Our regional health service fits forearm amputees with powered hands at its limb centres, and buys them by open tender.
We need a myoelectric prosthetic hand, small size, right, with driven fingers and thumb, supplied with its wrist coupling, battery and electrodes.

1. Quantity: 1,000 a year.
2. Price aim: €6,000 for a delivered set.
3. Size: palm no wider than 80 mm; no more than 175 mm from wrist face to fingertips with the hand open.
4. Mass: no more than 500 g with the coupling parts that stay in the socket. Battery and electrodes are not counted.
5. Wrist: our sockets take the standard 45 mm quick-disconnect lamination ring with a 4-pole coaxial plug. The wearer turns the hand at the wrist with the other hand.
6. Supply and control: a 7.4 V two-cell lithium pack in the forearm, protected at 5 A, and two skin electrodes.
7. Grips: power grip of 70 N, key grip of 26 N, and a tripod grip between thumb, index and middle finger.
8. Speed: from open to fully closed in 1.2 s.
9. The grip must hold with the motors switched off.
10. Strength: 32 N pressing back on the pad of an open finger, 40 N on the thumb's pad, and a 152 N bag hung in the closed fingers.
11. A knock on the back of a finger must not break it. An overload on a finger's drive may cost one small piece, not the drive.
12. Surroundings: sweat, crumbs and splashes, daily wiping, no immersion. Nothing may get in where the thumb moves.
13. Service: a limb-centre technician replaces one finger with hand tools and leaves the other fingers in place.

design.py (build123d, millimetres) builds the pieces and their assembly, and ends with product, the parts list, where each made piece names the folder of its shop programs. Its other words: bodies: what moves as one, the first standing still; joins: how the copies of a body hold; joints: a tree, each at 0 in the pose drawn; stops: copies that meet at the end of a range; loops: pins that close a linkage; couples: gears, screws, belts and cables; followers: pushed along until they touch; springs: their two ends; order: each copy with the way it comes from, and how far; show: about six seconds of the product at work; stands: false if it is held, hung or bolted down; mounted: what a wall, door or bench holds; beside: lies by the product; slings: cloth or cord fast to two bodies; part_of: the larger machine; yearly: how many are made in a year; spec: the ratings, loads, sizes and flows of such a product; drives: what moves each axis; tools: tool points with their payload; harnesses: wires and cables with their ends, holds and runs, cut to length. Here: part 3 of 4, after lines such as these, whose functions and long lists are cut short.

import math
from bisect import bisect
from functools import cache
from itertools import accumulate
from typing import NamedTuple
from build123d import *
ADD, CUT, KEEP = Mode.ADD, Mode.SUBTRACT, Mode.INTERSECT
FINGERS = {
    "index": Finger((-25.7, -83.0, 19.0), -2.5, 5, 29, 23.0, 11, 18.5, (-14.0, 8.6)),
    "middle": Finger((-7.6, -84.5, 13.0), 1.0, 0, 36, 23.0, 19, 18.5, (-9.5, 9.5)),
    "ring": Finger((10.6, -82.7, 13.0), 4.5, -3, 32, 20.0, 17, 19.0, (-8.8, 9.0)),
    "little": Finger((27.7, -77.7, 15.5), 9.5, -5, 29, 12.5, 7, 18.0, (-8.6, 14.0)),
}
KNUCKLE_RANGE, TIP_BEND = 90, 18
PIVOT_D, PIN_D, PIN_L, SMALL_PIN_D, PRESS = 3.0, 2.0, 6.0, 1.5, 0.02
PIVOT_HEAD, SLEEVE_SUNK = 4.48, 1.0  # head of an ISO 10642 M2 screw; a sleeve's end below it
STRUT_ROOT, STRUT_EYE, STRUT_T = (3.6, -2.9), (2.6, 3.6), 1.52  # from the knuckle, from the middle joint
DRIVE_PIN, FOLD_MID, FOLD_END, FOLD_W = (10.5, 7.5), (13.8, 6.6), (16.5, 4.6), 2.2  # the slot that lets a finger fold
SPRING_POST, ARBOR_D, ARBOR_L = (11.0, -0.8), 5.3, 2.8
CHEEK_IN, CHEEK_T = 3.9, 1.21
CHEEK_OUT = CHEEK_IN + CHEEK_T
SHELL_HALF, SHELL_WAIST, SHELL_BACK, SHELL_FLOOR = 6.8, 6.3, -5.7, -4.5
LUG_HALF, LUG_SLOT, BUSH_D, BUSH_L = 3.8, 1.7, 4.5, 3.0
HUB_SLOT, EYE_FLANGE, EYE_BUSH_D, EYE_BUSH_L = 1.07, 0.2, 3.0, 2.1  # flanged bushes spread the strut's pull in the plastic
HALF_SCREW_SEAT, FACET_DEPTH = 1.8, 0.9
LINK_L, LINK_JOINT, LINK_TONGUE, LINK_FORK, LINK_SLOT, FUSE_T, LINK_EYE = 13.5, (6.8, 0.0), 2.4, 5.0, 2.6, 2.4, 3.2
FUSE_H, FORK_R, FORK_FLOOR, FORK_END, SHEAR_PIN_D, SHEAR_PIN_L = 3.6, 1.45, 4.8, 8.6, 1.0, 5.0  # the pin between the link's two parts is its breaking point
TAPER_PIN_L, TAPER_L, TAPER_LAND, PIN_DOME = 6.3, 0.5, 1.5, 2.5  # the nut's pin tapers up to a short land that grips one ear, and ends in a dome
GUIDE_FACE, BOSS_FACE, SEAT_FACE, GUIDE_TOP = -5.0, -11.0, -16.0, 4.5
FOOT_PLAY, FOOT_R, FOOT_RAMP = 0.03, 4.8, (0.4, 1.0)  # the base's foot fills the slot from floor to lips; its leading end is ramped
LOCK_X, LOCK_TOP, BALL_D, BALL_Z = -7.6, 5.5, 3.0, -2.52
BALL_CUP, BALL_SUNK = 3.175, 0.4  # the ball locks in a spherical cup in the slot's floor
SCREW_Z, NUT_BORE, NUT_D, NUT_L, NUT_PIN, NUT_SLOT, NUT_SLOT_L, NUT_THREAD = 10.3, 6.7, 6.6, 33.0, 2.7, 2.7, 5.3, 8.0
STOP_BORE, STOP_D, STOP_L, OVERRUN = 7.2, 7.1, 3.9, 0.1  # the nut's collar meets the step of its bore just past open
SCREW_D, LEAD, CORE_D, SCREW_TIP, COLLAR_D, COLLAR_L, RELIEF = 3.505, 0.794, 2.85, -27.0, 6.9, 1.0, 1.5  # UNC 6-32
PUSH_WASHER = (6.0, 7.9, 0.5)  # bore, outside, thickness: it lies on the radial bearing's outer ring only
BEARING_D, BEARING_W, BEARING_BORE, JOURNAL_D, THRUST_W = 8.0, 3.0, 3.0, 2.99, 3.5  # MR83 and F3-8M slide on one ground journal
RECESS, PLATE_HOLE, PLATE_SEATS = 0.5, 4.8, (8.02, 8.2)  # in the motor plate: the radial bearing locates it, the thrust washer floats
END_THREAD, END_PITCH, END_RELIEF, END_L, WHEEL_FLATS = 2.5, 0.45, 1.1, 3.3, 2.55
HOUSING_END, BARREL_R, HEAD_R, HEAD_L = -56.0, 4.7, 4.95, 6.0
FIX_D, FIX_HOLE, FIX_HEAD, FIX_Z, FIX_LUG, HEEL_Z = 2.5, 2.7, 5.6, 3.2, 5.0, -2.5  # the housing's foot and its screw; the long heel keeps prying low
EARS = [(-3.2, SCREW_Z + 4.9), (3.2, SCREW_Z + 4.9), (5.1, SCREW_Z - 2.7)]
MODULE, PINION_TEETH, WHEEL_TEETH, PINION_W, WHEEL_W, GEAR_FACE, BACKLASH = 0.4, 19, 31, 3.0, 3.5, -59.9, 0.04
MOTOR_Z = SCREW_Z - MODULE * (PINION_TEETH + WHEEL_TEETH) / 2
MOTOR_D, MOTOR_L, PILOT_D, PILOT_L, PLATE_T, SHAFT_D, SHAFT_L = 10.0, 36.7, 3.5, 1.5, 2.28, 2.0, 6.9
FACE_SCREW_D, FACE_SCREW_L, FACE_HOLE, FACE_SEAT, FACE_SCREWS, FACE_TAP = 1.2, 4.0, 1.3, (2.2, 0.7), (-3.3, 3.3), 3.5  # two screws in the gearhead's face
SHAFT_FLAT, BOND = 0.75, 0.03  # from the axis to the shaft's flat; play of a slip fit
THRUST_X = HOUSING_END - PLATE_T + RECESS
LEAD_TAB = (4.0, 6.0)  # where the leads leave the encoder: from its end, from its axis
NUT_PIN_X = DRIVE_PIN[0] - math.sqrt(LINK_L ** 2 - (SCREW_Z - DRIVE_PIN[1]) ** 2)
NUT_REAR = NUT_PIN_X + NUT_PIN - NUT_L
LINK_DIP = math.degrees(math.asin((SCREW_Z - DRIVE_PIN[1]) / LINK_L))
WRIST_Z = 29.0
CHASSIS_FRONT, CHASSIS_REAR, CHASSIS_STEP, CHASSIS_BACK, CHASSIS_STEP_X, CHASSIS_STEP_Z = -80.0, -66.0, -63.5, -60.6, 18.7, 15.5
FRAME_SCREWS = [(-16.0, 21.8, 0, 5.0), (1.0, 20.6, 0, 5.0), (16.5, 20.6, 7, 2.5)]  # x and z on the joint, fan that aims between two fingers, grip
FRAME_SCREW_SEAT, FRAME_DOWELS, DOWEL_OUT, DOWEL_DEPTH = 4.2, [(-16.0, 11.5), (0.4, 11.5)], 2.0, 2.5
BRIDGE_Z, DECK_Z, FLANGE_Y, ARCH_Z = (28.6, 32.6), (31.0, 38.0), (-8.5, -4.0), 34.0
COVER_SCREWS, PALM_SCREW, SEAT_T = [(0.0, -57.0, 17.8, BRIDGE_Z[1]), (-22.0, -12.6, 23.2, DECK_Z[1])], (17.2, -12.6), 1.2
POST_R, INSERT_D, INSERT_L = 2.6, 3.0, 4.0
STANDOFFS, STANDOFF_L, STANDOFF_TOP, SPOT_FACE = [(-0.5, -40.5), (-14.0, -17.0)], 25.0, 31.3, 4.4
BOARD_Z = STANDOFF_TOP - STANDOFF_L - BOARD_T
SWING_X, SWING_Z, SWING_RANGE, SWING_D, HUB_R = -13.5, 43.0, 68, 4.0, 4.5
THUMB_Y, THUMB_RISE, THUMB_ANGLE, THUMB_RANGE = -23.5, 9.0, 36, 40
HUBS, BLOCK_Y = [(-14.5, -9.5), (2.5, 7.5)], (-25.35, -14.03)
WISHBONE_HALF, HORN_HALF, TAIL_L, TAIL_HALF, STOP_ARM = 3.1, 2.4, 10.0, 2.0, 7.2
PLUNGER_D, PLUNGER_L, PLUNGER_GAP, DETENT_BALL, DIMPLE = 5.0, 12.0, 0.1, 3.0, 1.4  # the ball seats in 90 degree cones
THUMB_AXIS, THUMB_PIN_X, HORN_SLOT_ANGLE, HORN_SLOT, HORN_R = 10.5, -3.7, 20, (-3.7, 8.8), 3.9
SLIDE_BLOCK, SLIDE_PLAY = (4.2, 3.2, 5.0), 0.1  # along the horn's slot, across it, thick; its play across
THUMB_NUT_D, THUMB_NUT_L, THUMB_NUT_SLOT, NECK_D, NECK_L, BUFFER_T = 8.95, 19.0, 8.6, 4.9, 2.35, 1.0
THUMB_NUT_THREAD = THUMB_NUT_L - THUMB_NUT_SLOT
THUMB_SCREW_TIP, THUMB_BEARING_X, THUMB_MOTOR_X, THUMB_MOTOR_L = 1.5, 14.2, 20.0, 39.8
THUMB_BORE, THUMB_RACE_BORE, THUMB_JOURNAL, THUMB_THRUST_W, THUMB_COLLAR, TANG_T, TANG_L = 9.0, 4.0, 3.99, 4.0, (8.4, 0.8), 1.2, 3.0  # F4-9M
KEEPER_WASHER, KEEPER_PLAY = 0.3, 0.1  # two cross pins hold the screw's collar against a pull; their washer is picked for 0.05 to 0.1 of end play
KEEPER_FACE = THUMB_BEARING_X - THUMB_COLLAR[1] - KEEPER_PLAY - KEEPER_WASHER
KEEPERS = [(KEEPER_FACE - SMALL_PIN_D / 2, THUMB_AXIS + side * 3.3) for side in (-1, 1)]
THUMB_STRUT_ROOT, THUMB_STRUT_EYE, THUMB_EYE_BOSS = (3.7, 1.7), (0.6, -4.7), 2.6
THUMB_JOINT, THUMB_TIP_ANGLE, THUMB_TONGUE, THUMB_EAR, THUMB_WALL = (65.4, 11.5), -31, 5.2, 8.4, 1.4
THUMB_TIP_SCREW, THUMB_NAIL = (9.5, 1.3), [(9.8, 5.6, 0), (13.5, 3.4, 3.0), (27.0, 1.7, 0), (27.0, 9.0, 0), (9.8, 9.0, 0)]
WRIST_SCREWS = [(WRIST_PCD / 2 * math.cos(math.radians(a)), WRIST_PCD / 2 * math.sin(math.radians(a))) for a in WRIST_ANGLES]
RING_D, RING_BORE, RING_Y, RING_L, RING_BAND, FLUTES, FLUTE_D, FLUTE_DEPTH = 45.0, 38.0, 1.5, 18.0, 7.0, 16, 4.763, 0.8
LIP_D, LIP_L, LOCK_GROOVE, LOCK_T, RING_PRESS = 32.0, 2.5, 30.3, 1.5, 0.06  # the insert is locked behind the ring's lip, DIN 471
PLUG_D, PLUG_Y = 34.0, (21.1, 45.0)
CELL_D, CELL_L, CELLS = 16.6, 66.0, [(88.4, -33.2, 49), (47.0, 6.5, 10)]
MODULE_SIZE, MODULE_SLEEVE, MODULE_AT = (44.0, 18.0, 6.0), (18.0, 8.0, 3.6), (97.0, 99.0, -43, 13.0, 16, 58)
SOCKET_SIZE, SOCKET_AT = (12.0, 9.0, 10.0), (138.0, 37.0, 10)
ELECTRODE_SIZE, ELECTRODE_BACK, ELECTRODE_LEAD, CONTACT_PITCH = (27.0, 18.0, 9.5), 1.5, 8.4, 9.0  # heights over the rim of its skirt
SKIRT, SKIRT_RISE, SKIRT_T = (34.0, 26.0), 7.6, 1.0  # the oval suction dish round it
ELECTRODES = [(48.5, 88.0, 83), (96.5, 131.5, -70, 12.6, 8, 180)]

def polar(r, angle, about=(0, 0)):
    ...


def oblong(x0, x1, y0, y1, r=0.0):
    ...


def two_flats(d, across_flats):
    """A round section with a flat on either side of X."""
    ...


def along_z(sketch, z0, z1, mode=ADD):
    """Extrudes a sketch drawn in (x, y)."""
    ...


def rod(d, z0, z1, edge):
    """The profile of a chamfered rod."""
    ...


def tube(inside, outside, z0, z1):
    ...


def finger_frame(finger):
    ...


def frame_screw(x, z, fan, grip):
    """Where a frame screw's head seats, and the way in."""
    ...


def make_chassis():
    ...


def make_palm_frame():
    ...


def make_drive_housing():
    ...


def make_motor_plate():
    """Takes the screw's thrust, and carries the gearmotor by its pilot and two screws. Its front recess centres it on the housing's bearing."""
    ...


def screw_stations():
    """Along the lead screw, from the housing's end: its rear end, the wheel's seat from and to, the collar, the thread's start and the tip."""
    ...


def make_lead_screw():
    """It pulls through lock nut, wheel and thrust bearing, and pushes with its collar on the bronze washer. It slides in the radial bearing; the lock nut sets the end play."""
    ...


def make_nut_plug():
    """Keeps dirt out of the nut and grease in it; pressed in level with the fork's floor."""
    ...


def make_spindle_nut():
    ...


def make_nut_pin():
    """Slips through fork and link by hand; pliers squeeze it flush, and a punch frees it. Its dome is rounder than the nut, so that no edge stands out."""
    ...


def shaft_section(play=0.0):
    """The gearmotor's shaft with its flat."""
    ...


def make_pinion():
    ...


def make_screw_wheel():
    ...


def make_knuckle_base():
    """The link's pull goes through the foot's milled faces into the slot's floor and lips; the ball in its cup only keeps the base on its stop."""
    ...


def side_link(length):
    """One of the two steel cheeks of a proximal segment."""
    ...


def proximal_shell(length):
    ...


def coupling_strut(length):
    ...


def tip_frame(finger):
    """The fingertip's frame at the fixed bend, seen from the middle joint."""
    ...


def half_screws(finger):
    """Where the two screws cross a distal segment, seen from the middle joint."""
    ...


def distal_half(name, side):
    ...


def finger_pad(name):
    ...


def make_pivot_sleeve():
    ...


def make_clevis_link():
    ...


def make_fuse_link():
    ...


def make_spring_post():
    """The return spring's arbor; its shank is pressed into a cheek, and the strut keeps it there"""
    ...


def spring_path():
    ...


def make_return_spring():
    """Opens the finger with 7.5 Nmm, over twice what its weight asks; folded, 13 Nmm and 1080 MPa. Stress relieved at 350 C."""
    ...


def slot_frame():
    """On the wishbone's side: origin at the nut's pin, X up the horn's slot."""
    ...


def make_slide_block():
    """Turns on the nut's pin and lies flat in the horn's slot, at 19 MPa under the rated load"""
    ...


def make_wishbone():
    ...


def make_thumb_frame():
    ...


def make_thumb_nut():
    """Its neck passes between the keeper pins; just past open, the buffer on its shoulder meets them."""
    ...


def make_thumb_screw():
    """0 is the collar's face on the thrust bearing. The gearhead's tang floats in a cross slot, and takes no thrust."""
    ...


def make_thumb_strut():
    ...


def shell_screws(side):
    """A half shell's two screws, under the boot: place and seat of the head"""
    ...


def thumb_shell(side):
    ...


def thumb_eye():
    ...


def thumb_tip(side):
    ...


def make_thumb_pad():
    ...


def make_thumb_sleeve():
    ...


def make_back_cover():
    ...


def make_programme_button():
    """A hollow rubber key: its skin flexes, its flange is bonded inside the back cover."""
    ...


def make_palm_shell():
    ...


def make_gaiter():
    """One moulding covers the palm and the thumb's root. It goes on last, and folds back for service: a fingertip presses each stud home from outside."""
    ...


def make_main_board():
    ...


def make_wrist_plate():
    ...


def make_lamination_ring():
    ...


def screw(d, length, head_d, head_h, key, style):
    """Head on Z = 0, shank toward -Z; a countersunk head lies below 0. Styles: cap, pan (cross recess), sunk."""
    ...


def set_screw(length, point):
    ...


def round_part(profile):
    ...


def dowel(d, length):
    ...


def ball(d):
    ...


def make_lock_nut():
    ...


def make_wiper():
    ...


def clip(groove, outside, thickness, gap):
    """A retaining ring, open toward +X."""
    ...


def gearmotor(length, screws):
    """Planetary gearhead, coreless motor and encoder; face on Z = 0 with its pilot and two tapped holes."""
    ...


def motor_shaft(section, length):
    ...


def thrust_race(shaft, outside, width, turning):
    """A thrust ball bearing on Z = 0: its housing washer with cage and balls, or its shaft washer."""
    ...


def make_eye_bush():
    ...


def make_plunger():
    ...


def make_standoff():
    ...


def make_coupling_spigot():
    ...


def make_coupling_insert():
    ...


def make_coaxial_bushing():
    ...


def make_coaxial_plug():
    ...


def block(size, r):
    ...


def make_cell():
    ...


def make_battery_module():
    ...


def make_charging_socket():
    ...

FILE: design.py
def oval_dome(inset):
    """The skirt's outside, or so far inside it."""
    ovals = [(Plane.XY.offset((SKIRT_RISE - inset) * (1 - share ** 2.5)), share) for share in (1.0, 0.88, 0.72, 0.52, 0.3)]
    return Solid.make_loft([Wire([Edge.make_ellipse(*((half - 1.5 * inset) * share for half in SKIRT), plane)]) for plane, share in ovals])


def make_electrode():
    top = ELECTRODE_BACK + ELECTRODE_SIZE[2]
    with BuildPart() as electrode:
        add(oval_dome(0))
        add(oval_dome(SKIRT_T), mode=CUT)
        add(Pos(0, 0, ELECTRODE_BACK) * block(ELECTRODE_SIZE, 3.0))
        for x in (-CONTACT_PITCH, 0, CONTACT_PITCH):
            along_z(oblong(x - 2, x + 2, -6, 6, 1), top - 0.5, top, CUT)
    return electrode.part


# ---- The sizes and sides of the pieces that come in several
def make_side_link_short():
    return side_link(FINGERS["index"].proximal)


def make_proximal_shell_short():
    return proximal_shell(FINGERS["index"].proximal)


def make_coupling_strut_short():
    return coupling_strut(FINGERS["index"].proximal)


def make_side_link_medium():
    return side_link(FINGERS["ring"].proximal)


def make_proximal_shell_medium():
    return proximal_shell(FINGERS["ring"].proximal)


def make_coupling_strut_medium():
    return coupling_strut(FINGERS["ring"].proximal)


def make_side_link_long():
    return side_link(FINGERS["middle"].proximal)


def make_proximal_shell_long():
    return proximal_shell(FINGERS["middle"].proximal)


def make_coupling_strut_long():
    return coupling_strut(FINGERS["middle"].proximal)


def make_index_distal_body():
    return distal_half("index", -1)


def make_index_distal_cap():
    return distal_half("index", 1)


def make_middle_distal_body():
    return distal_half("middle", -1)


def make_middle_distal_cap():
    return distal_half("middle", 1)


def make_ring_distal_body():
    return distal_half("ring", -1)


def make_ring_distal_cap():
    return distal_half("ring", 1)


def make_little_distal_body():
    return distal_half("little", -1)


def make_little_distal_cap():
    return distal_half("little", 1)


def make_long_finger_pad():
    return finger_pad("index")


def make_ring_finger_pad():
    return finger_pad("ring")


def make_little_finger_pad():
    return finger_pad("little")


def make_thumb_shell_body():
    return thumb_shell(-1)


def make_thumb_shell_cap():
    return thumb_shell(1)


def make_thumb_tip_body():
    return thumb_tip(1)


def make_thumb_tip_cap():
    return thumb_tip(-1)


# ---- Places
NAMES = list(FINGERS)
SIZE = {"index": "short", "middle": "long", "ring": "medium", "little": "short"}
AT = {name: finger_frame(finger) for name, finger in FINGERS.items()}
JOINT = {name: AT[name] * Pos(finger.proximal, 0, 0) for name, finger in FINGERS.items()}
LINK = Pos(NUT_PIN_X, 0, SCREW_Z) * Rot(0, LINK_DIP, 0)
WISHBONE = Pos(SWING_X, THUMB_Y, SWING_Z) * Rot(0, 0, -90)
THUMB_AT = WISHBONE * Pos(0, 0, THUMB_RISE) * Rot(0, -THUMB_ANGLE, 0)
THUMB_TIP_AT = THUMB_AT * Pos(THUMB_JOINT[0], 0, THUMB_JOINT[1]) * Rot(0, -THUMB_TIP_ANGLE, 0)
WRIST = Pos(0, 0, WRIST_Z) * Rot(90, 0, 0)
FORWARD, BACKWARD, FLAT, DOWN = Rot(0, 90, 0), Rot(0, -90, 0), Rot(90, 0, 0), Rot(180, 0, 0)
MOTOR = Pos(HOUSING_END, 0, MOTOR_Z) * BACKWARD * Rot(0, 0, 180)
THUMB_MOTOR = THUMB_AT * Pos(THUMB_MOTOR_X, 0, THUMB_AXIS) * BACKWARD * Rot(0, 0, 90)
DETENT = WISHBONE * Pos(sum(HUBS[0]) / 2, 0, -HUB_R)
SENSOR = Pos(SWING_X + STOP_ARM, THUMB_Y - sum(HUBS[1]) / 2, DECK_Z[1])
VIBRATOR = Pos(3.4, -35.0, DECK_Z[1])
SIDES = (-1, 1)
FINGER_FACE, THUMB_FACE = [(0, at) for at in FACE_SCREWS], [(at, 0) for at in FACE_SCREWS]
SCREW_PLACES = [Plane(seat, z_dir=-inward).location for seat, inward in (frame_screw(*row) for row in FRAME_SCREWS)]


def across(point, y, side=1):
    """A pin or screw across a finger at point (x, z); its Z runs from y toward that side."""
    return Pos(point[0], y, point[1]) * Rot(-90 * side, 0, 0)


def in_thumb(x):
    """On the thumb screw's axis, with Z toward the horn."""
    return THUMB_AT * Pos(x, 0, THUMB_AXIS) * BACKWARD


def on_table(place, z=0.0):
    x, y, heading, *tipped = place
    height, pitch, roll = tipped or (0, 0, 0)
    return Pos(x, y, height) * Rot(0, 0, heading) * Rot(0, pitch, 0) * Rot(roll, 0, 0) * Pos(0, 0, z)


def cheek_places(name):
    return [AT[name] * Pos(0, y, 0) * FLAT for y in (-CHEEK_IN, CHEEK_OUT)]


def each_finger(piece, *places):
    return [AT[name] * place * piece for name in NAMES for place in places]


def copies(piece, places):
    return [place * piece for place in places]


if __name__ == "__main__":
    short = ("index", "little")
    pivots = [frame[name] for name in NAMES for frame in (AT, JOINT)]
    radial, thrust = Pos(HOUSING_END - RECESS, 0, SCREW_Z) * FORWARD, Pos(THRUST_X, 0, SCREW_Z) * BACKWARD
    thumb_floor, face_screw = in_thumb(THUMB_BEARING_X + THUMB_THRUST_W), screw(FACE_SCREW_D, FACE_SCREW_L, 2.0, 0.6, 1.1, "pan")
    hard_pin, pivot_screw = dowel(PIN_D, PIN_L), screw(2, 4, PIVOT_HEAD, 0, 1.3, "sunk")
    small_screw, half_screw = screw(1.6, 5, 3.2, 1.3, 1.6, "pan"), screw(1.6, 5, 2.7, 1.0, 1.4, "pan")
    assembly = Compound(children=[
        Location() * make_chassis(),  # Chassis
        Location() * make_palm_frame(),  # Palm frame
        *copies(screw(2, 10, 3.8, 2.0, 1.5, "cap"), SCREW_PLACES[:2]),  # Frame screw long
        SCREW_PLACES[2] * screw(2, 8, 3.8, 2.0, 1.5, "cap"),  # Frame screw short
        *copies(hard_pin, [across(at, CHASSIS_REAR - DOWEL_OUT) for at in FRAME_DOWELS]),  # Frame dowel
        *each_finger(make_drive_housing(), Location()),  # Drive housing
        *each_finger(screw(FIX_D, 8, FIX_HEAD, 0, 1.5, "sunk"), Pos(BOSS_FACE, 0, FIX_Z) * FORWARD),  # Drive screw
        *each_finger(make_wiper(), Pos(NUT_REAR + STOP_L / 2, 0, SCREW_Z) * FORWARD),  # Wiper ring
        *each_finger(make_motor_plate(), Plane.YZ.offset(HOUSING_END - PLATE_T).location),  # Motor plate
        *each_finger(screw(1.6, 6, 3.2, 1.3, 1.6, "pan"), *(Pos(HOUSING_END - PLATE_T, *ear) * BACKWARD for ear in EARS)),  # Plate screw
        *each_finger(gearmotor(MOTOR_L, FINGER_FACE), MOTOR),  # Finger gearmotor
        *each_finger(motor_shaft(shaft_section(), SHAFT_L), MOTOR),  # Finger gearmotor shaft
        *each_finger(face_screw, *(MOTOR * Pos(*at, PLATE_T) for at in FINGER_FACE)),  # Motor screw
        *each_finger(make_pinion(), Pos(GEAR_FACE - PINION_W, 0, MOTOR_Z) * FORWARD),  # Pinion
        *each_finger(make_screw_wheel(), Pos(GEAR_FACE - WHEEL_W, 0, SCREW_Z) * FORWARD),  # Screw wheel
        *each_finger(make_lead_screw(), Pos(HOUSING_END, 0, SCREW_Z) * FORWARD),  # Lead screw
        *each_finger(make_lock_nut(), Pos(GEAR_FACE - WHEEL_W, 0, SCREW_Z) * BACKWARD),  # Wheel nut
        *each_finger(round_part(tube(BEARING_BORE, 4.3, 0, BEARING_W)), radial),  # Screw bearing inner
        *each_finger(round_part([(3.3, 0), (4, 0), (4, 3), (3.3, 3), (3.3, 2.7), (2.17, 2.7), (2.17, 0.3), (3.3, 0.3)]), radial),  # Screw bearing outer
        *each_finger(round_part(tube(*PUSH_WASHER[:2], 0, PUSH_WASHER[2])), radial * Pos(0, 0, BEARING_W)),  # Push washer
        *each_finger(thrust_race(BEARING_BORE, BEARING_D, THRUST_W, True), thrust),  # Thrust bearing inner
        *each_finger(thrust_race(BEARING_BORE, BEARING_D, THRUST_W, False), thrust),  # Thrust bearing outer
        *each_finger(make_spindle_nut(), Pos(NUT_PIN_X, 0, SCREW_Z) * FORWARD),  # Spindle nut
        *each_finger(make_nut_plug(), Pos(NUT_PIN_X + NUT_PIN - NUT_SLOT_L, 0, SCREW_Z) * BACKWARD),  # Nut plug
        *each_finger(make_nut_pin(), across((NUT_PIN_X, SCREW_Z), TAPER_PIN_L - NUT_D / 2, -1)),  # Nut pin
        *each_finger(make_clevis_link(), LINK),  # Clevis link
        *each_finger(make_fuse_link(), LINK),  # Fuse link
        *each_finger(dowel(SHEAR_PIN_D, SHEAR_PIN_L), LINK * across(LINK_JOINT, -SHEAR_PIN_L / 2)),  # Link pin
        *each_finger(dowel(PIN_D, 12), across(DRIVE_PIN, -6)),  # Drive pin
        *each_finger(make_knuckle_base(), Location()),  # Knuckle base
        *each_finger(set_screw(8, 1.3), Pos(LOCK_X, 0, LOCK_TOP)),  # Lock screw
        *each_finger(ball(BALL_D), Pos(BOSS_FACE - BALL_SUNK + BALL_D / 2, 0, BALL_Z)),  # Locking ball
        *each_finger(round_part(tube(PIVOT_D + 0.02 + 2 * PRESS, BUSH_D + 2 * PRESS, 0, BUSH_L)), *(across((0, 0), side * (LUG_HALF - BUSH_L), side) for side in SIDES)),  # Pivot bush
        *copies(make_side_link_short(), [place for name in short for place in cheek_places(name)]),  # Side link short
        *copies(make_side_link_medium(), cheek_places("ring")),  # Side link medium
        *copies(make_side_link_long(), cheek_places("middle")),  # Side link long
        *copies(make_proximal_shell_short(), [AT[name] for name in short]),  # Proximal shell short
        AT["ring"] * make_proximal_shell_medium(),  # Proximal shell medium
        AT["middle"] * make_proximal_shell_long(),  # Proximal shell long
        *copies(make_coupling_strut_short(), [AT[name] * Pos(0, STRUT_T / 2, 0) * FLAT for name in short]),  # Coupling strut short
        AT["ring"] * Pos(0, STRUT_T / 2, 0) * FLAT * make_coupling_strut_medium(),  # Coupling strut medium
        AT["middle"] * Pos(0, STRUT_T / 2, 0) * FLAT * make_coupling_strut_long(),  # Coupling strut long
        *copies(hard_pin, [frame[name] * across(pin, -PIN_L / 2) for name in NAMES for frame, pin in ((AT, STRUT_ROOT), (JOINT, STRUT_EYE))]),  # Strut pin
        *copies(make_eye_bush(), [JOINT[name] * across(STRUT_EYE, side * HUB_SLOT, side) for name in NAMES for side in SIDES]),  # Eye bush
        *copies(make_pivot_sleeve(), [pivot * FLAT for pivot in pivots]),  # Pivot sleeve
        *copies(pivot_screw, [pivot * across((0, 0), side * SHELL_HALF, side) for pivot in pivots for side in SIDES]),  # Pivot screw
        *each_finger(make_spring_post(), across(SPRING_POST, CHEEK_IN)),  # Spring post
        *each_finger(make_return_spring(), Location()),  # Return spring
        JOINT["index"] * make_index_distal_body(),  # Index distal body
        JOINT["index"] * make_index_distal_cap(),  # Index distal cap
        JOINT["middle"] * make_middle_distal_body(),  # Middle distal body
        JOINT["middle"] * make_middle_distal_cap(),  # Middle distal cap
        JOINT["ring"] * make_ring_distal_body(),  # Ring distal body
        JOINT["ring"] * make_ring_distal_cap(),  # Ring distal cap
        JOINT["little"] * make_little_distal_body(),  # Little distal body
        JOINT["little"] * make_little_distal_cap(),  # Little distal cap
        *copies(half_screw, [JOINT[name] * across((at.X, at.Z), HALF_SCREW_SEAT) for name in NAMES for at in half_screws(FINGERS[name])]),  # Half screw
        *copies(make_long_finger_pad(), [JOINT[name] * tip_frame(FINGERS[name]) for name in ("index", "middle")]),  # Long finger pad
        JOINT["ring"] * tip_frame(FINGERS["ring"]) * make_ring_finger_pad(),  # Ring finger pad
        JOINT["little"] * tip_frame(FINGERS["little"]) * make_little_finger_pad(),  # Little finger pad
        WISHBONE * make_wishbone(),  # Wishbone
        WISHBONE * Pos(HUBS[0][0], 0, 0) * FORWARD * dowel(SWING_D, 22),  # Swing shaft
        DETENT * Pos(0, 0, -PLUNGER_GAP) * make_plunger(),  # Detent plunger
        DETENT * Pos(0, 0, DIMPLE - DETENT_BALL / math.sqrt(2)) * ball(DETENT_BALL),  # Detent ball
        WISHBONE * Pos(THUMB_Y - BLOCK_Y[0], 0, 0) * FORWARD * round_part(tube(4.3, 9.0, 0, 0.5)),  # Swing washer
        WISHBONE * Pos(sum(HUBS[0]) / 2, STOP_ARM, DECK_Z[1] - SWING_Z + 8) * set_screw(8, 0.35),  # Thumb stop screw
        WISHBONE * Pos(sum(HUBS[1]) / 2, STOP_ARM, -TAIL_HALF) * round_part(rod(3, 0, 1, 0.15)),  # Thumb magnet
        SENSOR * block((3.0, 4.0, 1.5), 0.4),  # Thumb sensor
        VIBRATOR * round_part(rod(8, 0, 2.7, 0.3)),  # Vibrator
        THUMB_AT * make_thumb_frame(),  # Thumb frame
        THUMB_AT * across((0, 0), -6) * dowel(PIVOT_D, 12),  # Thumb pivot
        THUMB_MOTOR * gearmotor(THUMB_MOTOR_L, THUMB_FACE),  # Thumb gearmotor
        in_thumb(THUMB_MOTOR_X) * motor_shaft(two_flats(SHAFT_D, TANG_T - BOND), PILOT_L + TANG_L),  # Thumb gearmotor shaft
        *copies(face_screw, [thumb_floor * Pos(0, y, -FACE_SEAT[1]) for y in FACE_SCREWS]),  # Motor screw
        thumb_floor * thrust_race(THUMB_RACE_BORE, THUMB_BORE, THUMB_THRUST_W, True),  # Thumb bearing inner
        thumb_floor * thrust_race(THUMB_RACE_BORE, THUMB_BORE, THUMB_THRUST_W, False),  # Thumb bearing outer
        in_thumb(KEEPER_FACE + KEEPER_WASHER) * round_part(tube(NECK_D + 0.4, THUMB_BORE - 0.1, 0, KEEPER_WASHER)),  # Keeper washer
        *copies(dowel(SMALL_PIN_D, 10), [THUMB_AT * across(at, -5) for at in KEEPERS]),  # Keeper pin
        in_thumb(THUMB_PIN_X - NUT_PIN + THUMB_NUT_L - NECK_L + BUFFER_T) * round_part(tube(NECK_D + 0.1, THUMB_BORE - 1, 0, BUFFER_T)),  # Thumb buffer
        WISHBONE * Pos(0, SLIDE_BLOCK[2] / 2, 0) * FLAT * slot_frame() * make_slide_block(),  # Slide block
        in_thumb(THUMB_BEARING_X) * make_thumb_screw(),  # Thumb screw
        in_thumb(THUMB_PIN_X) * make_thumb_nut(),  # Thumb nut
        THUMB_AT * across((THUMB_PIN_X, THUMB_AXIS), -4) * dowel(PIN_D, 8),  # Thumb nut pin
        THUMB_AT * Pos(0, STRUT_T / 2, 0) * FLAT * make_thumb_strut(),  # Thumb strut
        THUMB_AT * across(THUMB_STRUT_ROOT, -PIN_L / 2) * hard_pin,  # Thumb root pin
        THUMB_TIP_AT * across(thumb_eye(), -PIN_L / 2) * hard_pin,  # Thumb tip pin
        THUMB_AT * make_thumb_shell_body(),  # Thumb shell body
        THUMB_AT * make_thumb_shell_cap(),  # Thumb shell cap
        *copies(small_screw, [THUMB_AT * across(at, side * seat, side) for side in SIDES for at, seat in shell_screws(side)]),  # Thumb shell screw
        THUMB_TIP_AT * make_thumb_tip_body(),  # Thumb tip body
        THUMB_TIP_AT * make_thumb_tip_cap(),  # Thumb tip cap
        THUMB_TIP_AT * across(THUMB_TIP_SCREW, -HALF_SCREW_SEAT, -1) * half_screw,  # Half screw
        THUMB_TIP_AT * make_thumb_pad(),  # Thumb pad
        THUMB_TIP_AT * FLAT * make_thumb_sleeve(),  # Thumb sleeve
        *copies(pivot_screw, [THUMB_TIP_AT * across((0, 0), side * THUMB_EAR, side) for side in SIDES]),  # Pivot screw
        *copies(make_standoff(), [Pos(x, y, STANDOFF_TOP) for x, y in STANDOFFS]),  # Standoff
        Pos(0, 0, BOARD_Z) * make_main_board(),  # Main board
        *copies(screw(2, 4, 4.0, 1.6, 2.2, "pan"), [Pos(x, y, BOARD_Z) * DOWN for x, y in STANDOFFS]),  # Board screw
        Location() * make_back_cover(),  # Back cover
        Location() * make_programme_button(),  # Programme button
        Location() * make_palm_shell(),  # Palm shell
        *copies(round_part(tube(2.0, INSERT_D, -INSERT_L, 0)), [Pos(x, y, top) for x, y, top, _ in COVER_SCREWS]),  # Cover insert
        *copies(screw(2, 20, 4.0, 1.6, 2.2, "pan"), [Pos(x, y, top - INSERT_L + 20) for x, y, top, _ in COVER_SCREWS]),  # Cover screw
        Pos(*PALM_SCREW, DECK_Z[1] + SEAT_T) * screw(2, 6, 4.0, 1.6, 2.2, "pan"),  # Palm screw
        Location() * make_gaiter(),  # Gaiter
        WRIST * make_wrist_plate(),  # Wrist plate
        *copies(screw(3, 14, 5.5, 3.0, 2.5, "cap"), [WRIST * Pos(x, y, -FLANGE_Y[0]) for x, y in WRIST_SCREWS]),  # Wrist screw
        WRIST * make_coupling_spigot(),  # Coupling spigot
        WRIST * make_coupling_insert(),  # Coupling insert
        WRIST * make_coaxial_bushing(),  # Coaxial bushing
        WRIST * make_coaxial_plug(),  # Coaxial plug
        WRIST * Pos(0, 0, -RING_Y) * DOWN * make_lamination_ring(),  # Lamination ring
        WRIST * Pos(0, 0, -RING_Y - RING_L) * DOWN * Rot(0, 0, 90) * clip(LOCK_GROOVE, 37.0, LOCK_T, 2.5),  # Lock ring
        *copies(make_cell(), [on_table(place, CELL_D / 2) * FORWARD for place in CELLS]),  # Cell
        on_table(MODULE_AT) * make_battery_module(),  # Battery module
        on_table(SOCKET_AT) * make_charging_socket(),  # Charging socket
        *copies(make_electrode(), [on_table(place) for place in ELECTRODES]),  # Electrode
    ])


# ---- The product
def point(frame, x=0.0, y=0.0, z=0.0):
    return [round(v, 4) for v in (frame * Pos(x, y, z)).position]


def way(frame, x, y, z):
    return [round(v, 6) for v in (frame * Pos(x, y, z)).position - frame.position]


def made(material, finish, *names, **more):
    return {name: {"folder": name.lower().replace(" ", "_"), "material": material, "finish": finish, **more} for name in names}


def bought(what, *names, **more):
    return {name: {"bought": what, **more} for name in names}


def thread(male, d, pitch, start, end):
    return {"male": male, "d": d, "pitch": pitch, "from": list(start), "to": list(end)}


def face_threads(places):
    return [thread(False, FACE_SCREW_D, 0.25, (*at, 0), (*at, -FACE_TAP)) for at in places]


def put(names, frame=Location(), side=(0, 0, 1), travel=30, **more):
    return {"put": [names] if isinstance(names, str) else names, "from": way(frame, *side), "travel": travel, **more}


def group(name, first, *steps):
    return {"group": name, "steps": [{"put": [first] if isinstance(first, str) else first}, *steps]}


def hinge(name, on, moves, frame, at=(0, 0), axis=(0, -1, 0), **more):
    return {"name": name, "type": "hinge", "on": on, "moves": moves, "at": point(frame, at[0], 0, at[1]), "axis": way(frame, *axis), **more}


def loop(first, second, frame, at, **more):
    return {"between": [first, second], "at": point(frame, at[0], 0, at[1]), "axis": way(frame, 0, -1, 0), **more}


FINGER_MOTOR = "coreless DC gear motor 10 mm, 6 V 3 W, 3.4 ohm, 4.6 mNm/A, planetary 6.4:1, two-channel Hall encoder"
THUMB_MOTOR_NAME = "coreless DC gear motor 10 mm, 6 V 3 W, 3.4 ohm, 4.6 mNm/A, planetary 25:1, two-channel Hall encoder"
COUPLING = "quick-disconnect prosthetic wrist coupling with ball lock and rotation detent"
COAXIAL = "coaxial wrist plug and bushing, 4-pole slip ring, 12 V 5 A"
PLUNGER = "spring ball plunger M5x12 with thread lock, strong spring, 19 to 30 N"
HARD_PIN = {"finish": "stainless steel", "material": "stainless steel 420"}
RACE = {"finish": "steel", "material": "bearing steel 100Cr6"}
CARBON, RUBBER = "#17171b plastic", "black rubber"
pieces = {
    **made("aluminium 7075-T6", "aluminium", "Chassis", "Motor plate", "Wishbone"),  # the wishbone is hard anodised
    **made("aluminium A356", "aluminium", "Palm frame", "Drive housing", "Knuckle base", "Thumb frame"),  # LM25, solution treated and aged to T6 by the foundry
    **made("aluminium 6061-T6", "aluminium", "Wrist plate"),
    **made("aluminium 6061-T6", "#bdbab2 paint", "Lamination ring"),
    **made("stainless spring steel 301", "stainless steel", "Thumb strut", *(f"{kind} {size}" for kind in ("Side link", "Coupling strut") for size in ("short", "medium", "long"))),
    **made("stainless steel 420", "stainless steel", "Pivot sleeve", "Thumb sleeve", "Nut pin"),
    **made("stainless steel 303", "stainless steel", "Pinion", "Spring post"),
    **made("phosphor bronze", "nickel", "Spindle nut", threads=[thread(False, SCREW_D, LEAD, (0, 0, NUT_PIN - NUT_L), (0, 0, NUT_PIN - NUT_L + NUT_THREAD))]),
    **made("brass C360", "brass", "Thumb nut", threads=[thread(False, SCREW_D, LEAD, (0, 0, NUT_PIN - THUMB_NUT_L), (0, 0, NUT_PIN - THUMB_NUT_L + THUMB_NUT_THREAD))]),
    **made("brass C360", "brass", "Screw wheel"),
    **made("acetal (POM)", "black plastic", "Nut plug"),
    **made("alloy steel 42CrMo4", "blackened steel", "Lead screw", threads=[thread(True, SCREW_D, LEAD, *((0, 0, z) for z in screw_stations()[4:])),
                                                                            thread(True, END_THREAD, END_PITCH, *((0, 0, z) for z in screw_stations()[:2]))]),
    **made("alloy steel 42CrMo4", "blackened steel", "Thumb screw",
           threads=[thread(True, SCREW_D, LEAD, (0, 0, THUMB_COLLAR[1] + RELIEF), (0, 0, THUMB_BEARING_X - THUMB_SCREW_TIP))]),
    **made("alloy steel 42CrMo4", "blackened steel", "Slide block"),
    **made("brass CC754S", "brass", "Clevis link", "Fuse link"),
    **made("stainless spring steel 301", "stainless steel", "Return spring", flexible=True),
    **made("PA6-GF30", CARBON, *(f"Proximal shell {size}" for size in ("short", "medium", "long")),
           *(f"{digit} {half}" for digit in (*(f"{name.title()} distal" for name in NAMES), "Thumb shell", "Thumb tip") for half in ("body", "cap"))),
    **made("PC-ABS", CARBON, "Back cover", "Palm shell"),
    **made("rubber NBR", RUBBER, "Long finger pad", "Ring finger pad", "Little finger pad", "Thumb pad", "Programme button"),
    **made("rubber CR", RUBBER, "Gaiter", flexible=True),
    **made("FR4", "green plastic", "Main board"),
    **bought("ISO4762 M2x10", "Frame screw long", finish="stainless steel"),

    **bought("ISO4762 M2x8", "Frame screw short", finish="stainless steel"),
    **bought("ISO7045 M2x4", "Board screw"),
    **bought("ISO7045 M1.6x5", "Thumb shell screw"),
    **bought("ISO7045 M1.6x6", "Plate screw", finish="stainless steel"),
    **bought("miniature pan head screw M1.2 x 4, cross recess, A2", "Motor screw", finish="stainless steel", grams=0.04,
             threads=[thread(True, FACE_SCREW_D, 0.25, (0, 0, 0), (0, 0, -FACE_SCREW_L))]),
    **bought("ISO10642 M2.5x8", "Drive screw", finish="stainless steel"),
    **bought("ISO10642 M2x4", "Pivot screw", finish="stainless steel"),
    **bought("ISO4762 M3x14", "Wrist screw"),
    **bought("ISO4026 M3x8", "Thumb stop screw"),
    **bought("ISO7045 M2x20", "Cover screw"),
    **bought("ISO7045 M2x6", "Palm screw"),
    **bought("INSERT M2x4", "Cover insert"),
    **bought("cone point set screw M3 x 8, ISO 4027, A2", "Lock screw", finish="stainless steel", grams=0.3, threads=[thread(True, 3, 0.5, (0, 0, 0), (0, 0, -6.7))]),
    **bought("thread-forming screw for plastics 1.6 x 5", "Half screw", finish="blackened steel", grams=0.1, threads=[thread(True, 1.6, -0.64, (0, 0, 0), (0, 0, -5))]),
    **bought("dowel pin ISO 8734 2 m6 x 6, hardened and ground", "Strut pin", "Thumb root pin", "Thumb tip pin", "Frame dowel", **HARD_PIN),
    **bought("dowel pin ISO 8734 2 m6 x 8, hardened and ground", "Thumb nut pin", **HARD_PIN),
    **bought("dowel pin ISO 8734 2 m6 x 12, hardened and ground", "Drive pin", **HARD_PIN),
    **bought("ISO2338 3x12", "Thumb pivot"),
    **bought("ISO2338 4x22", "Swing shaft"),
    **bought("coiled spring pin 1 x 5, ISO 8750, austenitic stainless, double shear 450 N", "Link pin", finish="stainless steel", grams=0.02),
    **bought("coiled spring pin 1.5 x 10, ISO 8748", "Keeper pin", finish="stainless steel", grams=0.1),
    **bought("BALL 3", "Locking ball"),
    **bought("MAGNET 3x1", "Thumb magnet"),
    **bought("ORING 5.5x1", "Wiper ring"),
    **bought("ISO10511 M2.5", "Wheel nut"),
    **bought("circlip DIN 471 32 x 1.5, stainless", "Lock ring", finish="stainless steel", grams=3.5),
    **bought("DIN137 M4", "Swing washer"),
    **bought("fibre-filled polymer plain bush 3 x 4.5 x 3, 80 MPa, bore 3.02 once pressed in", "Pivot bush", finish="dark grey plastic", material="PA6-GF30", grams=0.04),
    **bought("flanged bronze bush 2 x 3 x 2.3", "Eye bush", finish="copper", material="phosphor bronze", grams=0.09),
    **bought("bronze thrust washer 6 x 7.9 x 0.5", "Push washer", finish="copper", material="phosphor bronze", grams=0.09),
    **bought("bronze thrust washer 5.3 x 8.9 x 0.3, from a shim set in steps of 0.05", "Keeper washer", finish="copper", material="phosphor bronze", grams=0.1),
    **bought("rubber buffer washer 5 x 8 x 1, 90 Shore A", "Thumb buffer", finish=RUBBER, material="rubber NBR", grams=0.04),
    **bought("ball bearing MR83ZZ 3 x 8 x 3", "Screw bearing inner", "Screw bearing outer", **RACE),
    **bought("thrust ball bearing F3-8M 3 x 8 x 3.5, static rating 590 N", "Thrust bearing inner", "Thrust bearing outer", **RACE),
    **bought("thrust ball bearing F4-9M 4 x 9 x 4, static rating 640 N", "Thumb bearing inner", "Thumb bearing outer", **RACE),
    **bought("hexagon standoff M2 x 25, male-female", "Standoff", finish="brass", grams=1.9,
             threads=[thread(True, 2, 0.4, (0, 0, 0), (0, 0, 3.5)), thread(False, 2, 0.4, (0, 0, -STANDOFF_L), (0, 0, 5 - STANDOFF_L))]),
    **bought(FINGER_MOTOR, "Finger gearmotor", finish="steel", grams=17, threads=face_threads(FINGER_FACE)),
    **bought(FINGER_MOTOR, "Finger gearmotor shaft", finish="steel", grams=0.2),
    **bought(THUMB_MOTOR_NAME, "Thumb gearmotor", finish="blackened steel", grams=18, threads=face_threads(THUMB_FACE)),
    **bought(THUMB_MOTOR_NAME, "Thumb gearmotor shaft", finish="steel", grams=0.2),
    **bought(PLUNGER, "Detent plunger", finish="stainless steel", grams=0.9, threads=[thread(True, PLUNGER_D, 0.8, (0, 0, -PLUNGER_L), (0, 0, 0))]),
    **bought(PLUNGER, "Detent ball", finish="stainless steel", grams=0.11),
    **bought("Hall switch sensor 3.3 V with leads", "Thumb sensor", finish="black plastic", grams=0.2),
    **bought("coin vibration motor 8 mm, 3 V 70 mA", "Vibrator", finish="steel", grams=0.8),
    **bought(COUPLING, "Coupling spigot", finish="stainless steel", grams=32, threads=[thread(False, 3, 0.5, (x, y, 0), (x, y, -7)) for x, y in WRIST_SCREWS]),
    **bought(COUPLING, "Coupling insert", finish="stainless steel", grams=18),
    **bought(COAXIAL, "Coaxial bushing", finish="black plastic", grams=4),
    **bought(COAXIAL, "Coaxial plug", finish="#dedbd6 plastic", grams=14),
    **bought("lithium-ion cell 16650, 3.7 V 2200 mAh, sleeved, with leads", "Cell", finish="white plastic", grams=40),
    **bought("battery protection and charge module, 2 cells 7.4 V 5 A, with thermistor and power switch", "Battery module", finish="black plastic", grams=9),
    **bought("charging socket with power button, 12 V 5 A", "Charging socket", finish="#8f8b80 plastic", grams=4),
    **bought("myoelectric electrode sensor with suction pad, 7.4 V", "Electrode", finish="#dcc8aa plastic", grams=7),
}
bodies = {
    "socket": [],
    "palm": [f"{piece}-{n}" for count, kinds in [
        (1, ["Chassis", "Palm frame", "Frame screw short", "Swing shaft", "Swing washer", "Detent plunger", "Thumb sensor", "Vibrator", "Main board", "Back cover",
             "Programme button", "Palm shell", "Palm screw", "Gaiter", "Wrist plate", "Coupling spigot", "Coaxial bushing"]),
        (2, ["Frame screw long", "Frame dowel", "Standoff", "Board screw", "Cover screw", "Cover insert"]), (3, ["Wrist screw"]), (8, ["Motor screw", "Pivot bush"]), (12, ["Plate screw"]),
        (4, ["Drive housing", "Drive screw", "Motor plate", "Finger gearmotor", "Screw bearing outer", "Push washer", "Thrust bearing outer", "Knuckle base", "Lock screw", "Locking ball"]),
    ] for piece in kinds for n in range(1, count + 1)] + [f"Strut pin-{n}" for n in (1, 3, 5, 7)],
}
joints = [hinge("wrist", "socket", "palm", WRIST, (0, -10), (0, 0, 1), holds_by=["Coupling spigot-1", "Coupling insert-1"])]  # it also unlocks and pulls off
joins, loops, couples, springs, drives, tools = [], [], [], [], [], []
spring_tips = [tuple(Wire(spring_path()) @ end) for end in (0, 1)]
finger_steps, wheel_steps = [], []  # in service a finger slides off alone, once its nut is unpinned and driven in
X, Y, Z, BACK_X, BACK_Y, BACK_Z = (1, 0, 0), (0, 1, 0), (0, 0, 1), (-1, 0, 0), (0, -1, 0), (0, 0, -1)

# A finger: 6.9 mNm at 1.5 A x 6.4 x 31/19 x 0.85 = 61 Nmm. Threads, guides and the thumb's block run in PTFE grease; at a friction of 0.15 the thread
# gives 32 %, or 150 N behind its O-ring: 1.45 Nm open, 1.85 Nm half shut, 80 N in the power grip. 14500 rpm close it fully in 1 s.
# The rated 32 N on a pad pull with 320 N on the thrust bearing. On the finger's back they fold it by 37 degrees, then push with 260 N: 29 MPa on the bronze washer,
# 160 N on a plate screw, 590 N on the drive screw (A2-70, proof loads 570 and 1520 N), and nothing through the radial bearing's balls.
for k, (name, finger) in enumerate(FINGERS.items(), 1):
    at, size, nth = AT[name], SIZE[name], 1 + (name == "little")
    one = lambda piece: f"{piece}-{k}"
    two = lambda piece, n=k: [f"{piece}-{2 * n - 1}", f"{piece}-{2 * n}"]
    shell, strut, cheeks = f"Proximal shell {size}-{nth}", f"Coupling strut {size}-{nth}", two(f"Side link {size}", nth)
    half, cap = f"{name.title()} distal body-1", f"{name.title()} distal cap-1"
    pad = one("Long finger pad") if k < 3 else f"{name.title()} finger pad-1"
    (root_pin, eye_pin), sleeves, eyes, bushes = two("Strut pin"), two("Pivot sleeve"), two("Eye bush"), two("Pivot bush")
    heads = two("Pivot screw", 2 * k - 1) + two("Pivot screw", 2 * k)
    bearing, races = ([one(f"{kind} bearing {ring}") for ring in ("inner", "outer")] for kind in ("Screw", "Thrust"))
    motor = [one("Finger gearmotor"), one("Finger gearmotor shaft")]
    bodies |= {
        f"{name} proximal": [shell, *cheeks, *sleeves, *heads, one("Spring post"), one("Return spring")],
        f"{name} distal": [half, cap, pad, eye_pin, *eyes, *two("Half screw")],
        f"{name} strut": [strut],
        f"{name} link": [one("Clevis link"), one("Fuse link"), one("Link pin"), one("Drive pin")],
        f"{name} nut": [one("Spindle nut"), one("Nut pin"), one("Nut plug"), one("Wiper ring")],
        f"{name} screw": [one("Lead screw"), one("Screw wheel"), one("Wheel nut"), bearing[0], races[0]],
        f"{name} rotor": [motor[1], one("Pinion")],
    }
    joints += [
        hinge(name, "palm", f"{name} proximal", at, range=[0, KNUCKLE_RANGE]),
        hinge(f"{name} middle joint", f"{name} proximal", f"{name} distal", JOINT[name]),
        hinge(f"{name} strut", "palm", f"{name} strut", at, STRUT_ROOT),
        hinge(f"{name} nut", "palm", f"{name} nut", at, (SEAT_FACE - 6, SCREW_Z), BACK_X, type="slide"),
        hinge(f"{name} link", f"{name} nut", f"{name} link", at, (NUT_PIN_X, SCREW_Z)),
        hinge(f"{name} screw", "palm", f"{name} screw", at, (HOUSING_END + BEARING_W / 2, SCREW_Z), X),
        hinge(f"{name} rotor", "palm", f"{name} rotor", at, (HOUSING_END, MOTOR_Z), X),
    ]
    loops += [loop(f"{name} strut", f"{name} distal", JOINT[name], STRUT_EYE), loop(f"{name} proximal", f"{name} link", at, DRIVE_PIN)]
    couples += [
        {"follows": f"{name} screw", "drive": f"{name} nut", "ratio": 360 / LEAD, "between": [one("Lead screw"), one("Spindle nut")]},
        {"follows": f"{name} rotor", "drive": f"{name} screw", "ratio": -WHEEL_TEETH / PINION_TEETH, "between": [one("Pinion"), one("Screw wheel")]},
    ]
    drives.append({"joint": name, "by": motor, "rated": 0.45, "peak": 1.45, "speed": 90, "brake": False})
    springs.append({"copy": one("Return spring"), "from": [f"{name} proximal", point(at, *spring_tips[0])], "to": [f"{name} link", point(at, *spring_tips[1])]})
    tools.append({"on": cheeks[0], "at": point(at, 14, 0, 10), "payload_kg": 3.9})  # a quarter of a 152 N bag
    joins += [
        [eyes[0], half, "press"], [eyes[1], cap, "press"], [one("Pinion"), motor[1], "glue"],
        [one("Nut pin"), one("Spindle nut"), "press"], [one("Link pin"), one("Clevis link"), "press"], [one("Link pin"), one("Fuse link"), "press"],
        [one("Nut plug"), one("Spindle nut"), "press"], [one("Drive pin"), one("Fuse link"), "press"], [root_pin, one("Knuckle base"), "press"],
        [one("Spring post"), cheeks[1], "press"], [pad, half, "glue"], [pad, cap, "glue"],
        *([bush, one("Knuckle base"), "press"] for bush in bushes), *([cheek, shell, "glue"] for cheek in cheeks),
    ]
    # The little finger comes first, so that each nut's pin goes in from a free side. The ball lies flush in the base until the lock screw drives it out.
    finger_steps[:0] = [
        group(f"{name} piston", one("Spindle nut"), put(one("Wiper ring"), at, BACK_X, 5), put(one("Nut plug"), at, X, 10)),
        group(f"{name} spindle", one("Lead screw"), put(one("Push washer"), at, BACK_X, 16), put(bearing, at, BACK_X, 16), put(f"@{name} piston", at, X, 8)),
        group(f"{name} motor", one("Motor plate"), put(motor, at, X, 10), put(two("Motor screw"), at, BACK_X, 8), put(one("Pinion"), at, BACK_X, 6)),
        group(f"{name} knuckle", one("Knuckle base"), put(bushes[0], at, BACK_Y, 6), put(bushes[1], at, Y, 6), put(one("Locking ball"), at, BACK_X, 6)),
        group(f"{name} cheek", cheeks[1], put(one("Spring post"), at, BACK_Y, 6), put(one("Return spring"), at, BACK_Y, 6)),
        group(f"{name} segment", shell, put(cheeks[0], at, Z, 18), put(f"@{name} cheek", at, Z, 18)),
        group(f"{name} drive link", one("Clevis link"), put(one("Fuse link"), at * LINK, X, 8), put(one("Link pin"), at, Y, 6)),
        group(f"{name} cap", cap, put(eyes[1], at, BACK_Y, 6)),
        group(f"{name} finger", half, *(put(piece, at, Y, 10) for piece in (eyes[0], eye_pin, strut, f"@{name} cap", two("Half screw"))),
              put(pad, JOINT[name] * tip_frame(finger), Z, 10), put(f"@{name} knuckle", at, BACK_X, 12), put(root_pin, at, Y, 10),
              put(f"@{name} segment", at, BACK_Z, 20), put(sleeves, at, Y, 16), put(heads[::2], at, BACK_Y, 8), put(heads[1::2], at, Y, 8),
              put(f"@{name} drive link", at, Z, 12), put(one("Drive pin"), at, Y, 16)),
        put(one("Drive housing"), at, BACK_X, 8), put(one("Drive screw"), at, X, 16),
        put(f"@{name} finger", at, Z, 26, aside={one("Locking ball"): way(at, BALL_SUNK + FOOT_PLAY, 0, 0)}), put(one("Lock screw"), at, Z, 10),
        put(f"@{name} spindle", at, BACK_X, 60), put(f"@{name} motor", at, BACK_X, 45), put([f"Plate screw-{3 * k - n}" for n in range(3)], at, BACK_X, 10),
        put(one("Nut pin"), at, BACK_Y, 12),
    ]
    wheel_steps += [put(races, at, BACK_X, 12), put(one("Screw wheel"), at, BACK_X, 10), put(one("Wheel nut"), at, BACK_X, 6)]

# The thumb: 5.7 mNm at 1.25 A x 25 x 0.8 on the same thread gives 290 N: 2.6 Nm open, 3.2 Nm in the key grip. The rated 40 N on its pad push with 355 N.
# The wishbone's horn has 87 MPa at most under that load and in the key grip, and 108 MPa stalled at the end of the range.
# Swung to the side, it is stopped at 27 degrees by the controller. Detent and wave washer hold the swing with about 0.25 Nm, against an estimated 0.15 Nm from the gaiter.
thumb_motor, thumb_bearing = ["Thumb gearmotor-1", "Thumb gearmotor shaft-1"], ["Thumb bearing inner-1", "Thumb bearing outer-1"]
thumb_face_screws, keeper_pins = ["Motor screw-9", "Motor screw-10"], ["Keeper pin-1", "Keeper pin-2"]
bodies |= {
    "wishbone": ["Wishbone-1", "Thumb stop screw-1", "Thumb magnet-1", "Thumb root pin-1"],
    "detent ball": ["Detent ball-1"],
    "thumb": ["Thumb frame-1", "Thumb pivot-1", thumb_motor[0], thumb_bearing[1], *thumb_face_screws, *keeper_pins, "Keeper washer-1", "Thumb shell body-1", "Thumb shell cap-1",
              *(f"Thumb shell screw-{n}" for n in range(1, 5)), "Thumb sleeve-1", "Pivot screw-17", "Pivot screw-18"],
    "thumb tip": ["Thumb tip body-1", "Thumb tip cap-1", "Thumb pad-1", "Thumb tip pin-1", "Half screw-9"],
    "thumb strut": ["Thumb strut-1"],
    "thumb nut": ["Thumb nut-1", "Thumb nut pin-1", "Thumb buffer-1"],
    "thumb block": ["Slide block-1"],
    "thumb screw": ["Thumb screw-1", thumb_motor[1], thumb_bearing[0]],
}
slot_x, slot_z = polar(1, 90 - HORN_SLOT_ANGLE)
joints += [
    hinge("thumb swing", "palm", "wishbone", WISHBONE, axis=X, range=[0, SWING_RANGE], holds_by=["Detent ball-1", "Wishbone-1"]),
    hinge("detent", "palm", "detent ball", DETENT, axis=Z, type="slide", range=[-0.9, 0]),
    hinge("thumb", "wishbone", "thumb", THUMB_AT, axis=Y, range=[0, THUMB_RANGE]),
    hinge("thumb distal joint", "thumb", "thumb tip", THUMB_TIP_AT, axis=Y),
    hinge("thumb strut", "wishbone", "thumb strut", THUMB_AT, THUMB_STRUT_ROOT),
    hinge("thumb nut", "thumb", "thumb nut", THUMB_AT, (6, THUMB_AXIS), X, type="slide"),
    hinge("thumb screw", "thumb", "thumb screw", THUMB_AT, (THUMB_BEARING_X + THUMB_THRUST_W / 2, THUMB_AXIS), BACK_X),
    hinge("thumb block", "wishbone", "thumb block", THUMB_AT, (THUMB_PIN_X, THUMB_AXIS), (slot_x, 0, slot_z), type="slide"),
]
loops += [loop("thumb strut", "thumb tip", THUMB_TIP_AT, thumb_eye()), loop("thumb block", "thumb nut", THUMB_AT, (THUMB_PIN_X, THUMB_AXIS))]
couples.append({"follows": "thumb screw", "drive": "thumb nut", "ratio": 360 / LEAD, "between": ["Thumb screw-1", "Thumb nut-1"]})
drives.append({"joint": "thumb", "by": thumb_motor, "rated": 1.0, "peak": 2.6, "speed": 37, "brake": False})
joins += [
    ["Swing shaft-1", "Palm frame-1", "press"], ["Thumb pivot-1", "Thumb frame-1", "press"], ["Thumb root pin-1", "Wishbone-1", "press"],
    ["Thumb nut pin-1", "Thumb nut-1", "press"], ["Thumb buffer-1", "Thumb nut-1", "glue"], *([pin, "Thumb frame-1", "press"] for pin in keeper_pins),
    *([f"Frame dowel-{n}", "Palm frame-1", "press"] for n in (1, 2)), *([f"Cover insert-{n}", "Back cover-1", "press"] for n in (1, 2)),
    ["Thumb pad-1", "Thumb tip body-1", "glue"], ["Thumb pad-1", "Thumb tip cap-1", "glue"], ["Thumb magnet-1", "Wishbone-1", "glue"],
    ["Thumb sensor-1", "Palm frame-1", "glue"], ["Vibrator-1", "Palm frame-1", "glue"], ["Programme button-1", "Back cover-1", "glue"],
    ["Gaiter-1", "Palm shell-1", "snap"], ["Coaxial bushing-1", "Coupling spigot-1", "press"],
    ["Coupling insert-1", "Lamination ring-1", "press"], ["Lock ring-1", "Coupling insert-1", "snap"],
    ["Coaxial plug-1", "Coupling insert-1", "press"],
]
HAND = Location()
thumb_steps = [
    group("thumb spindle", "Thumb screw-1", put(thumb_bearing, THUMB_AT, X, 6)),
    group("thumb piston", "Thumb nut-1", put("Thumb buffer-1", THUMB_AT, X, 5)),
    group("thumb drive", "Thumb frame-1", put(thumb_motor, THUMB_AT, X, 8), *(put(piece, THUMB_AT, BACK_X, 30) for piece in (thumb_face_screws, "@thumb spindle", "Keeper washer-1")),
          put(keeper_pins, THUMB_AT, BACK_Y, 14), put("@thumb piston", THUMB_AT, BACK_X, 22)),
    group("thumb end", "Thumb tip body-1", put("Thumb tip pin-1", THUMB_AT, BACK_Y, 12)),
    group("thumb", "Wishbone-1", put("Thumb stop screw-1", travel=10), put("Thumb magnet-1", HAND, BACK_Z, 6), put("Thumb strut-1", THUMB_AT, X, 10),
          put(["Thumb root pin-1", "Slide block-1"], THUMB_AT, BACK_Y, 10), put("@thumb drive", THUMB_AT, (1, 0, 1.7), 25),
          put(["Thumb pivot-1", "Thumb nut pin-1"], THUMB_AT, BACK_Y, 15),
          put("@thumb end", THUMB_AT, Y, 12), put("Thumb tip cap-1", THUMB_AT, BACK_Y, 12), put("Half screw-9", THUMB_AT, BACK_Y, 12),
          put("Thumb pad-1", THUMB_TIP_AT, (1, 0, -1), 15),
          put("Thumb shell body-1", THUMB_AT, BACK_Y, 15), put(["Thumb shell screw-1", "Thumb shell screw-2"], THUMB_AT, BACK_Y, 12), put("Thumb sleeve-1", THUMB_AT, Y, 18)),
]
frame_steps = [
    group("wrist", ["Coupling spigot-1", "Coupling insert-1"], put("Lamination ring-1", HAND, Y), put("Lock ring-1", HAND, Y, 8),
          put(["Coaxial bushing-1", "Coaxial plug-1"], HAND, Y, 35),
          put("Wrist plate-1", HAND, BACK_Y, 12), put("Palm frame-1", HAND, BACK_Y, 12), put(["Detent plunger-1", "Detent ball-1"], HAND, BACK_Z, 35),
          *({"put": [f"Wrist screw-{n}"], "path": [[0, -16, 0], [0, 0, 3 * z]]} for n, (_, z) in enumerate(WRIST_SCREWS, 1)),
          put(["Frame dowel-1", "Frame dowel-2"], HAND, BACK_Y, 6),
          put(["Thumb sensor-1", "Vibrator-1"], travel=12), put("@thumb"), put("Swing washer-1", HAND, BACK_X, 14), put("Swing shaft-1", HAND, BACK_Y, 25)),
    {"put": ["@wrist"], "path": [[0, DOWEL_OUT + 0.2, 0], [0, 0, 45]]},
    *(put(copy, place, Z, 100) for copy, place in zip(["Frame screw long-1", "Frame screw long-2", "Frame screw short-1"], SCREW_PLACES)),
    put(["Standoff-1", "Standoff-2"], HAND, BACK_Z), put("Main board-1", HAND, BACK_Z), put(["Board screw-1", "Board screw-2"], HAND, BACK_Z, 8),
]
beside = ["Cell-1", "Cell-2", "Charging socket-1", "Electrode-1", "Electrode-2", "Battery module-1"]
closing_steps = [
    put("Thumb shell cap-1", THUMB_AT, Y, 15), put(["Thumb shell screw-3", "Thumb shell screw-4"], THUMB_AT, Y, 12),
    put("Pivot screw-17", THUMB_AT, BACK_Y, 8), put("Pivot screw-18", THUMB_AT, Y, 8),
    group("back", "Back cover-1", put(["Programme button-1", "Cover insert-1", "Cover insert-2"], travel=10)), put("@back", HAND, BACK_Z, 40),
    {"put": ["Palm shell-1"], "path": [[0, 0, 19], [-7, -8, 5], [0, -90, 60]]}, put(["Cover screw-1", "Cover screw-2", "Palm screw-1"], travel=24),
    put("Gaiter-1", THUMB_AT, (1, 0, 0.2), 110), put(beside[:-1]), put(beside[-1]),
]


# ---- Wiring
def lead(copy, frame, at, out, row, **more):
    return {"on": copy, "by": "lead", "at": point(frame, *at), "out": way(frame, *out), "row": way(frame, *row), **more}


def socket(number, **more):
    return {"board": "Main board-1", "ref": f"J{number}", **more}


def hold(frame, at, along, **how):
    return {"at": point(frame, *at), "along": way(frame, *along), **how}


def motor_wires(k, size):
    nets = [(f"M{k}A", "red", 0.6), (f"M{k}B", "black", 0.6), ("GND", "blue", 0.01), ("+3V3", "brown", 0.01), (f"ENC{k}A", "yellow", 0.01), (f"ENC{k}B", "green", 0.01)]
    return [[net, f"motor.{pin}", f"board.{pin}", f"{size} {colour}", amps] for pin, (net, colour, amps) in enumerate(nets, 1)]


def plug_end(x, z):
    return lead("Coaxial plug-1", HAND, (x, PLUG_Y[1], WRIST_Z + z), Y, X)


def draped(first, second, points, straight=20):
    """A run that leaves both ends straight and lies in an easy curve through the points."""
    start, end = (Vector(end["at"]) + Vector(end["out"]) * straight for end in (first, second))
    curve = Edge.make_spline([start, *points, end], [first["out"], -Vector(second["out"])])
    count = round(curve.length / 7)
    return {"via": ["a", round(curve.length + 2 * straight), *(point(Pos(curve @ (k / count))) for k in range(count + 1)), "b"], "dressed": True}


def pair(name, first, second, run, plus, minus):
    return {"name": name, "ends": {"a": first, "b": second}, "runs": [["a", *run, "b"]],
            "wires": [[plus, "a.1", "b.1", "AWG22 silicone red", 4], [minus, "a.2", "b.2", "AWG22 silicone black", 4]]}


def cable(name, first, second, run, kind, *cores):
    return {"name": name, "ends": {"a": first, "b": second}, "runs": [run],
            "cables": [{"kind": kind, "d": 2.6, "from": "a", "to": "b", "cores": [[net, str(pin), str(pin), *rest] for pin, (net, *rest) in enumerate(cores, 1)]}]}


# PACK, 7.4 V 5 A: two cells in series behind the battery module's protection, by the red and black pair to the coaxial plug's terminals.
# VBAT, 7.4 V 4 A: PACK through the grey cable and the charging socket's power button, which cuts all drives; over the wrist's slip rings to J7.
# +3V3, 0.25 A: from the board's regulator, for the controller, five encoders, the thumb sensor and the vibrator.
# Index, middle, ring, little and thumb motors with their two-channel encoders: J1 to J5, on MOSFET bridges that the controller limits to 1.5 A (thumb 1.25 A) either way.
# Each MOSFET has a gate driver output of its own, and each half-bridge breaks before it makes.
# By its shunts the controller closes all five at 0.6 A, then squeezes two at a time for 0.2 s at the limit (under 1 A rms).
# To let go it breaks the threads loose the same way, at the limit for the first half turn of each screw: 61 Nmm on a finger and 115 on the thumb, where a static
# friction of 0.2 asks 32 and 62 after a full squeeze. Only then does it open at 0.6 A, and it homes at 0.4 A, slowly near the stop.
# Thumb sensor and vibrator (low-side switch): J6, the only five-way socket. Electrodes: blue cables, slip rings, J7 and two converter inputs.
MODULE_PLACE, HALF_MODULE = on_table(MODULE_AT, MODULE_SIZE[2] / 2), MODULE_SIZE[0] / 2
cell_ends = [lead(f"Cell-{k}", on_table(place, CELL_D / 2), (CELL_L, 0, 0), X, Y) for k, place in enumerate(CELLS, 1)]
electrode_ends = [lead(f"Electrode-{k}", on_table(place, ELECTRODE_LEAD), (ELECTRODE_SIZE[0] / 2, 0, 0), out, Y)
                  for k, (place, out) in enumerate(zip(ELECTRODES, (X, (0.99, 0, -0.14))), 1)]
electrode_runs = [[[19, 86, 35], [30, 104, 44], [42, 129, 44], [56, 165, 35], [67, 179, 18], [67, 164, 3], [57, 141, 5]],
                  [[12, 90, 34], [29, 116, 25], [53, 131, 17], [70, 120, 9], [77, 86, 3], [82, 60, 2], [99, 50, 2], [116, 58, 2], [120, 77, 2]]]
harnesses = [
    *({"name": f"{name.title()} motor", "after": "Board screw-1", "runs": [["motor", length, "board"]], "wires": motor_wires(k, "AWG30 PTFE"),
       "ends": {"motor": lead(f"Finger gearmotor-{k}", AT[name] * MOTOR, (LEAD_TAB[1], 0, LEAD_TAB[0] - MOTOR_L), Z, Y),
                "board": socket(k, keyed="each lead reaches its own socket only")}}
      for k, (name, length) in enumerate(zip(NAMES, (18, 17, 15, 15)), 1)),
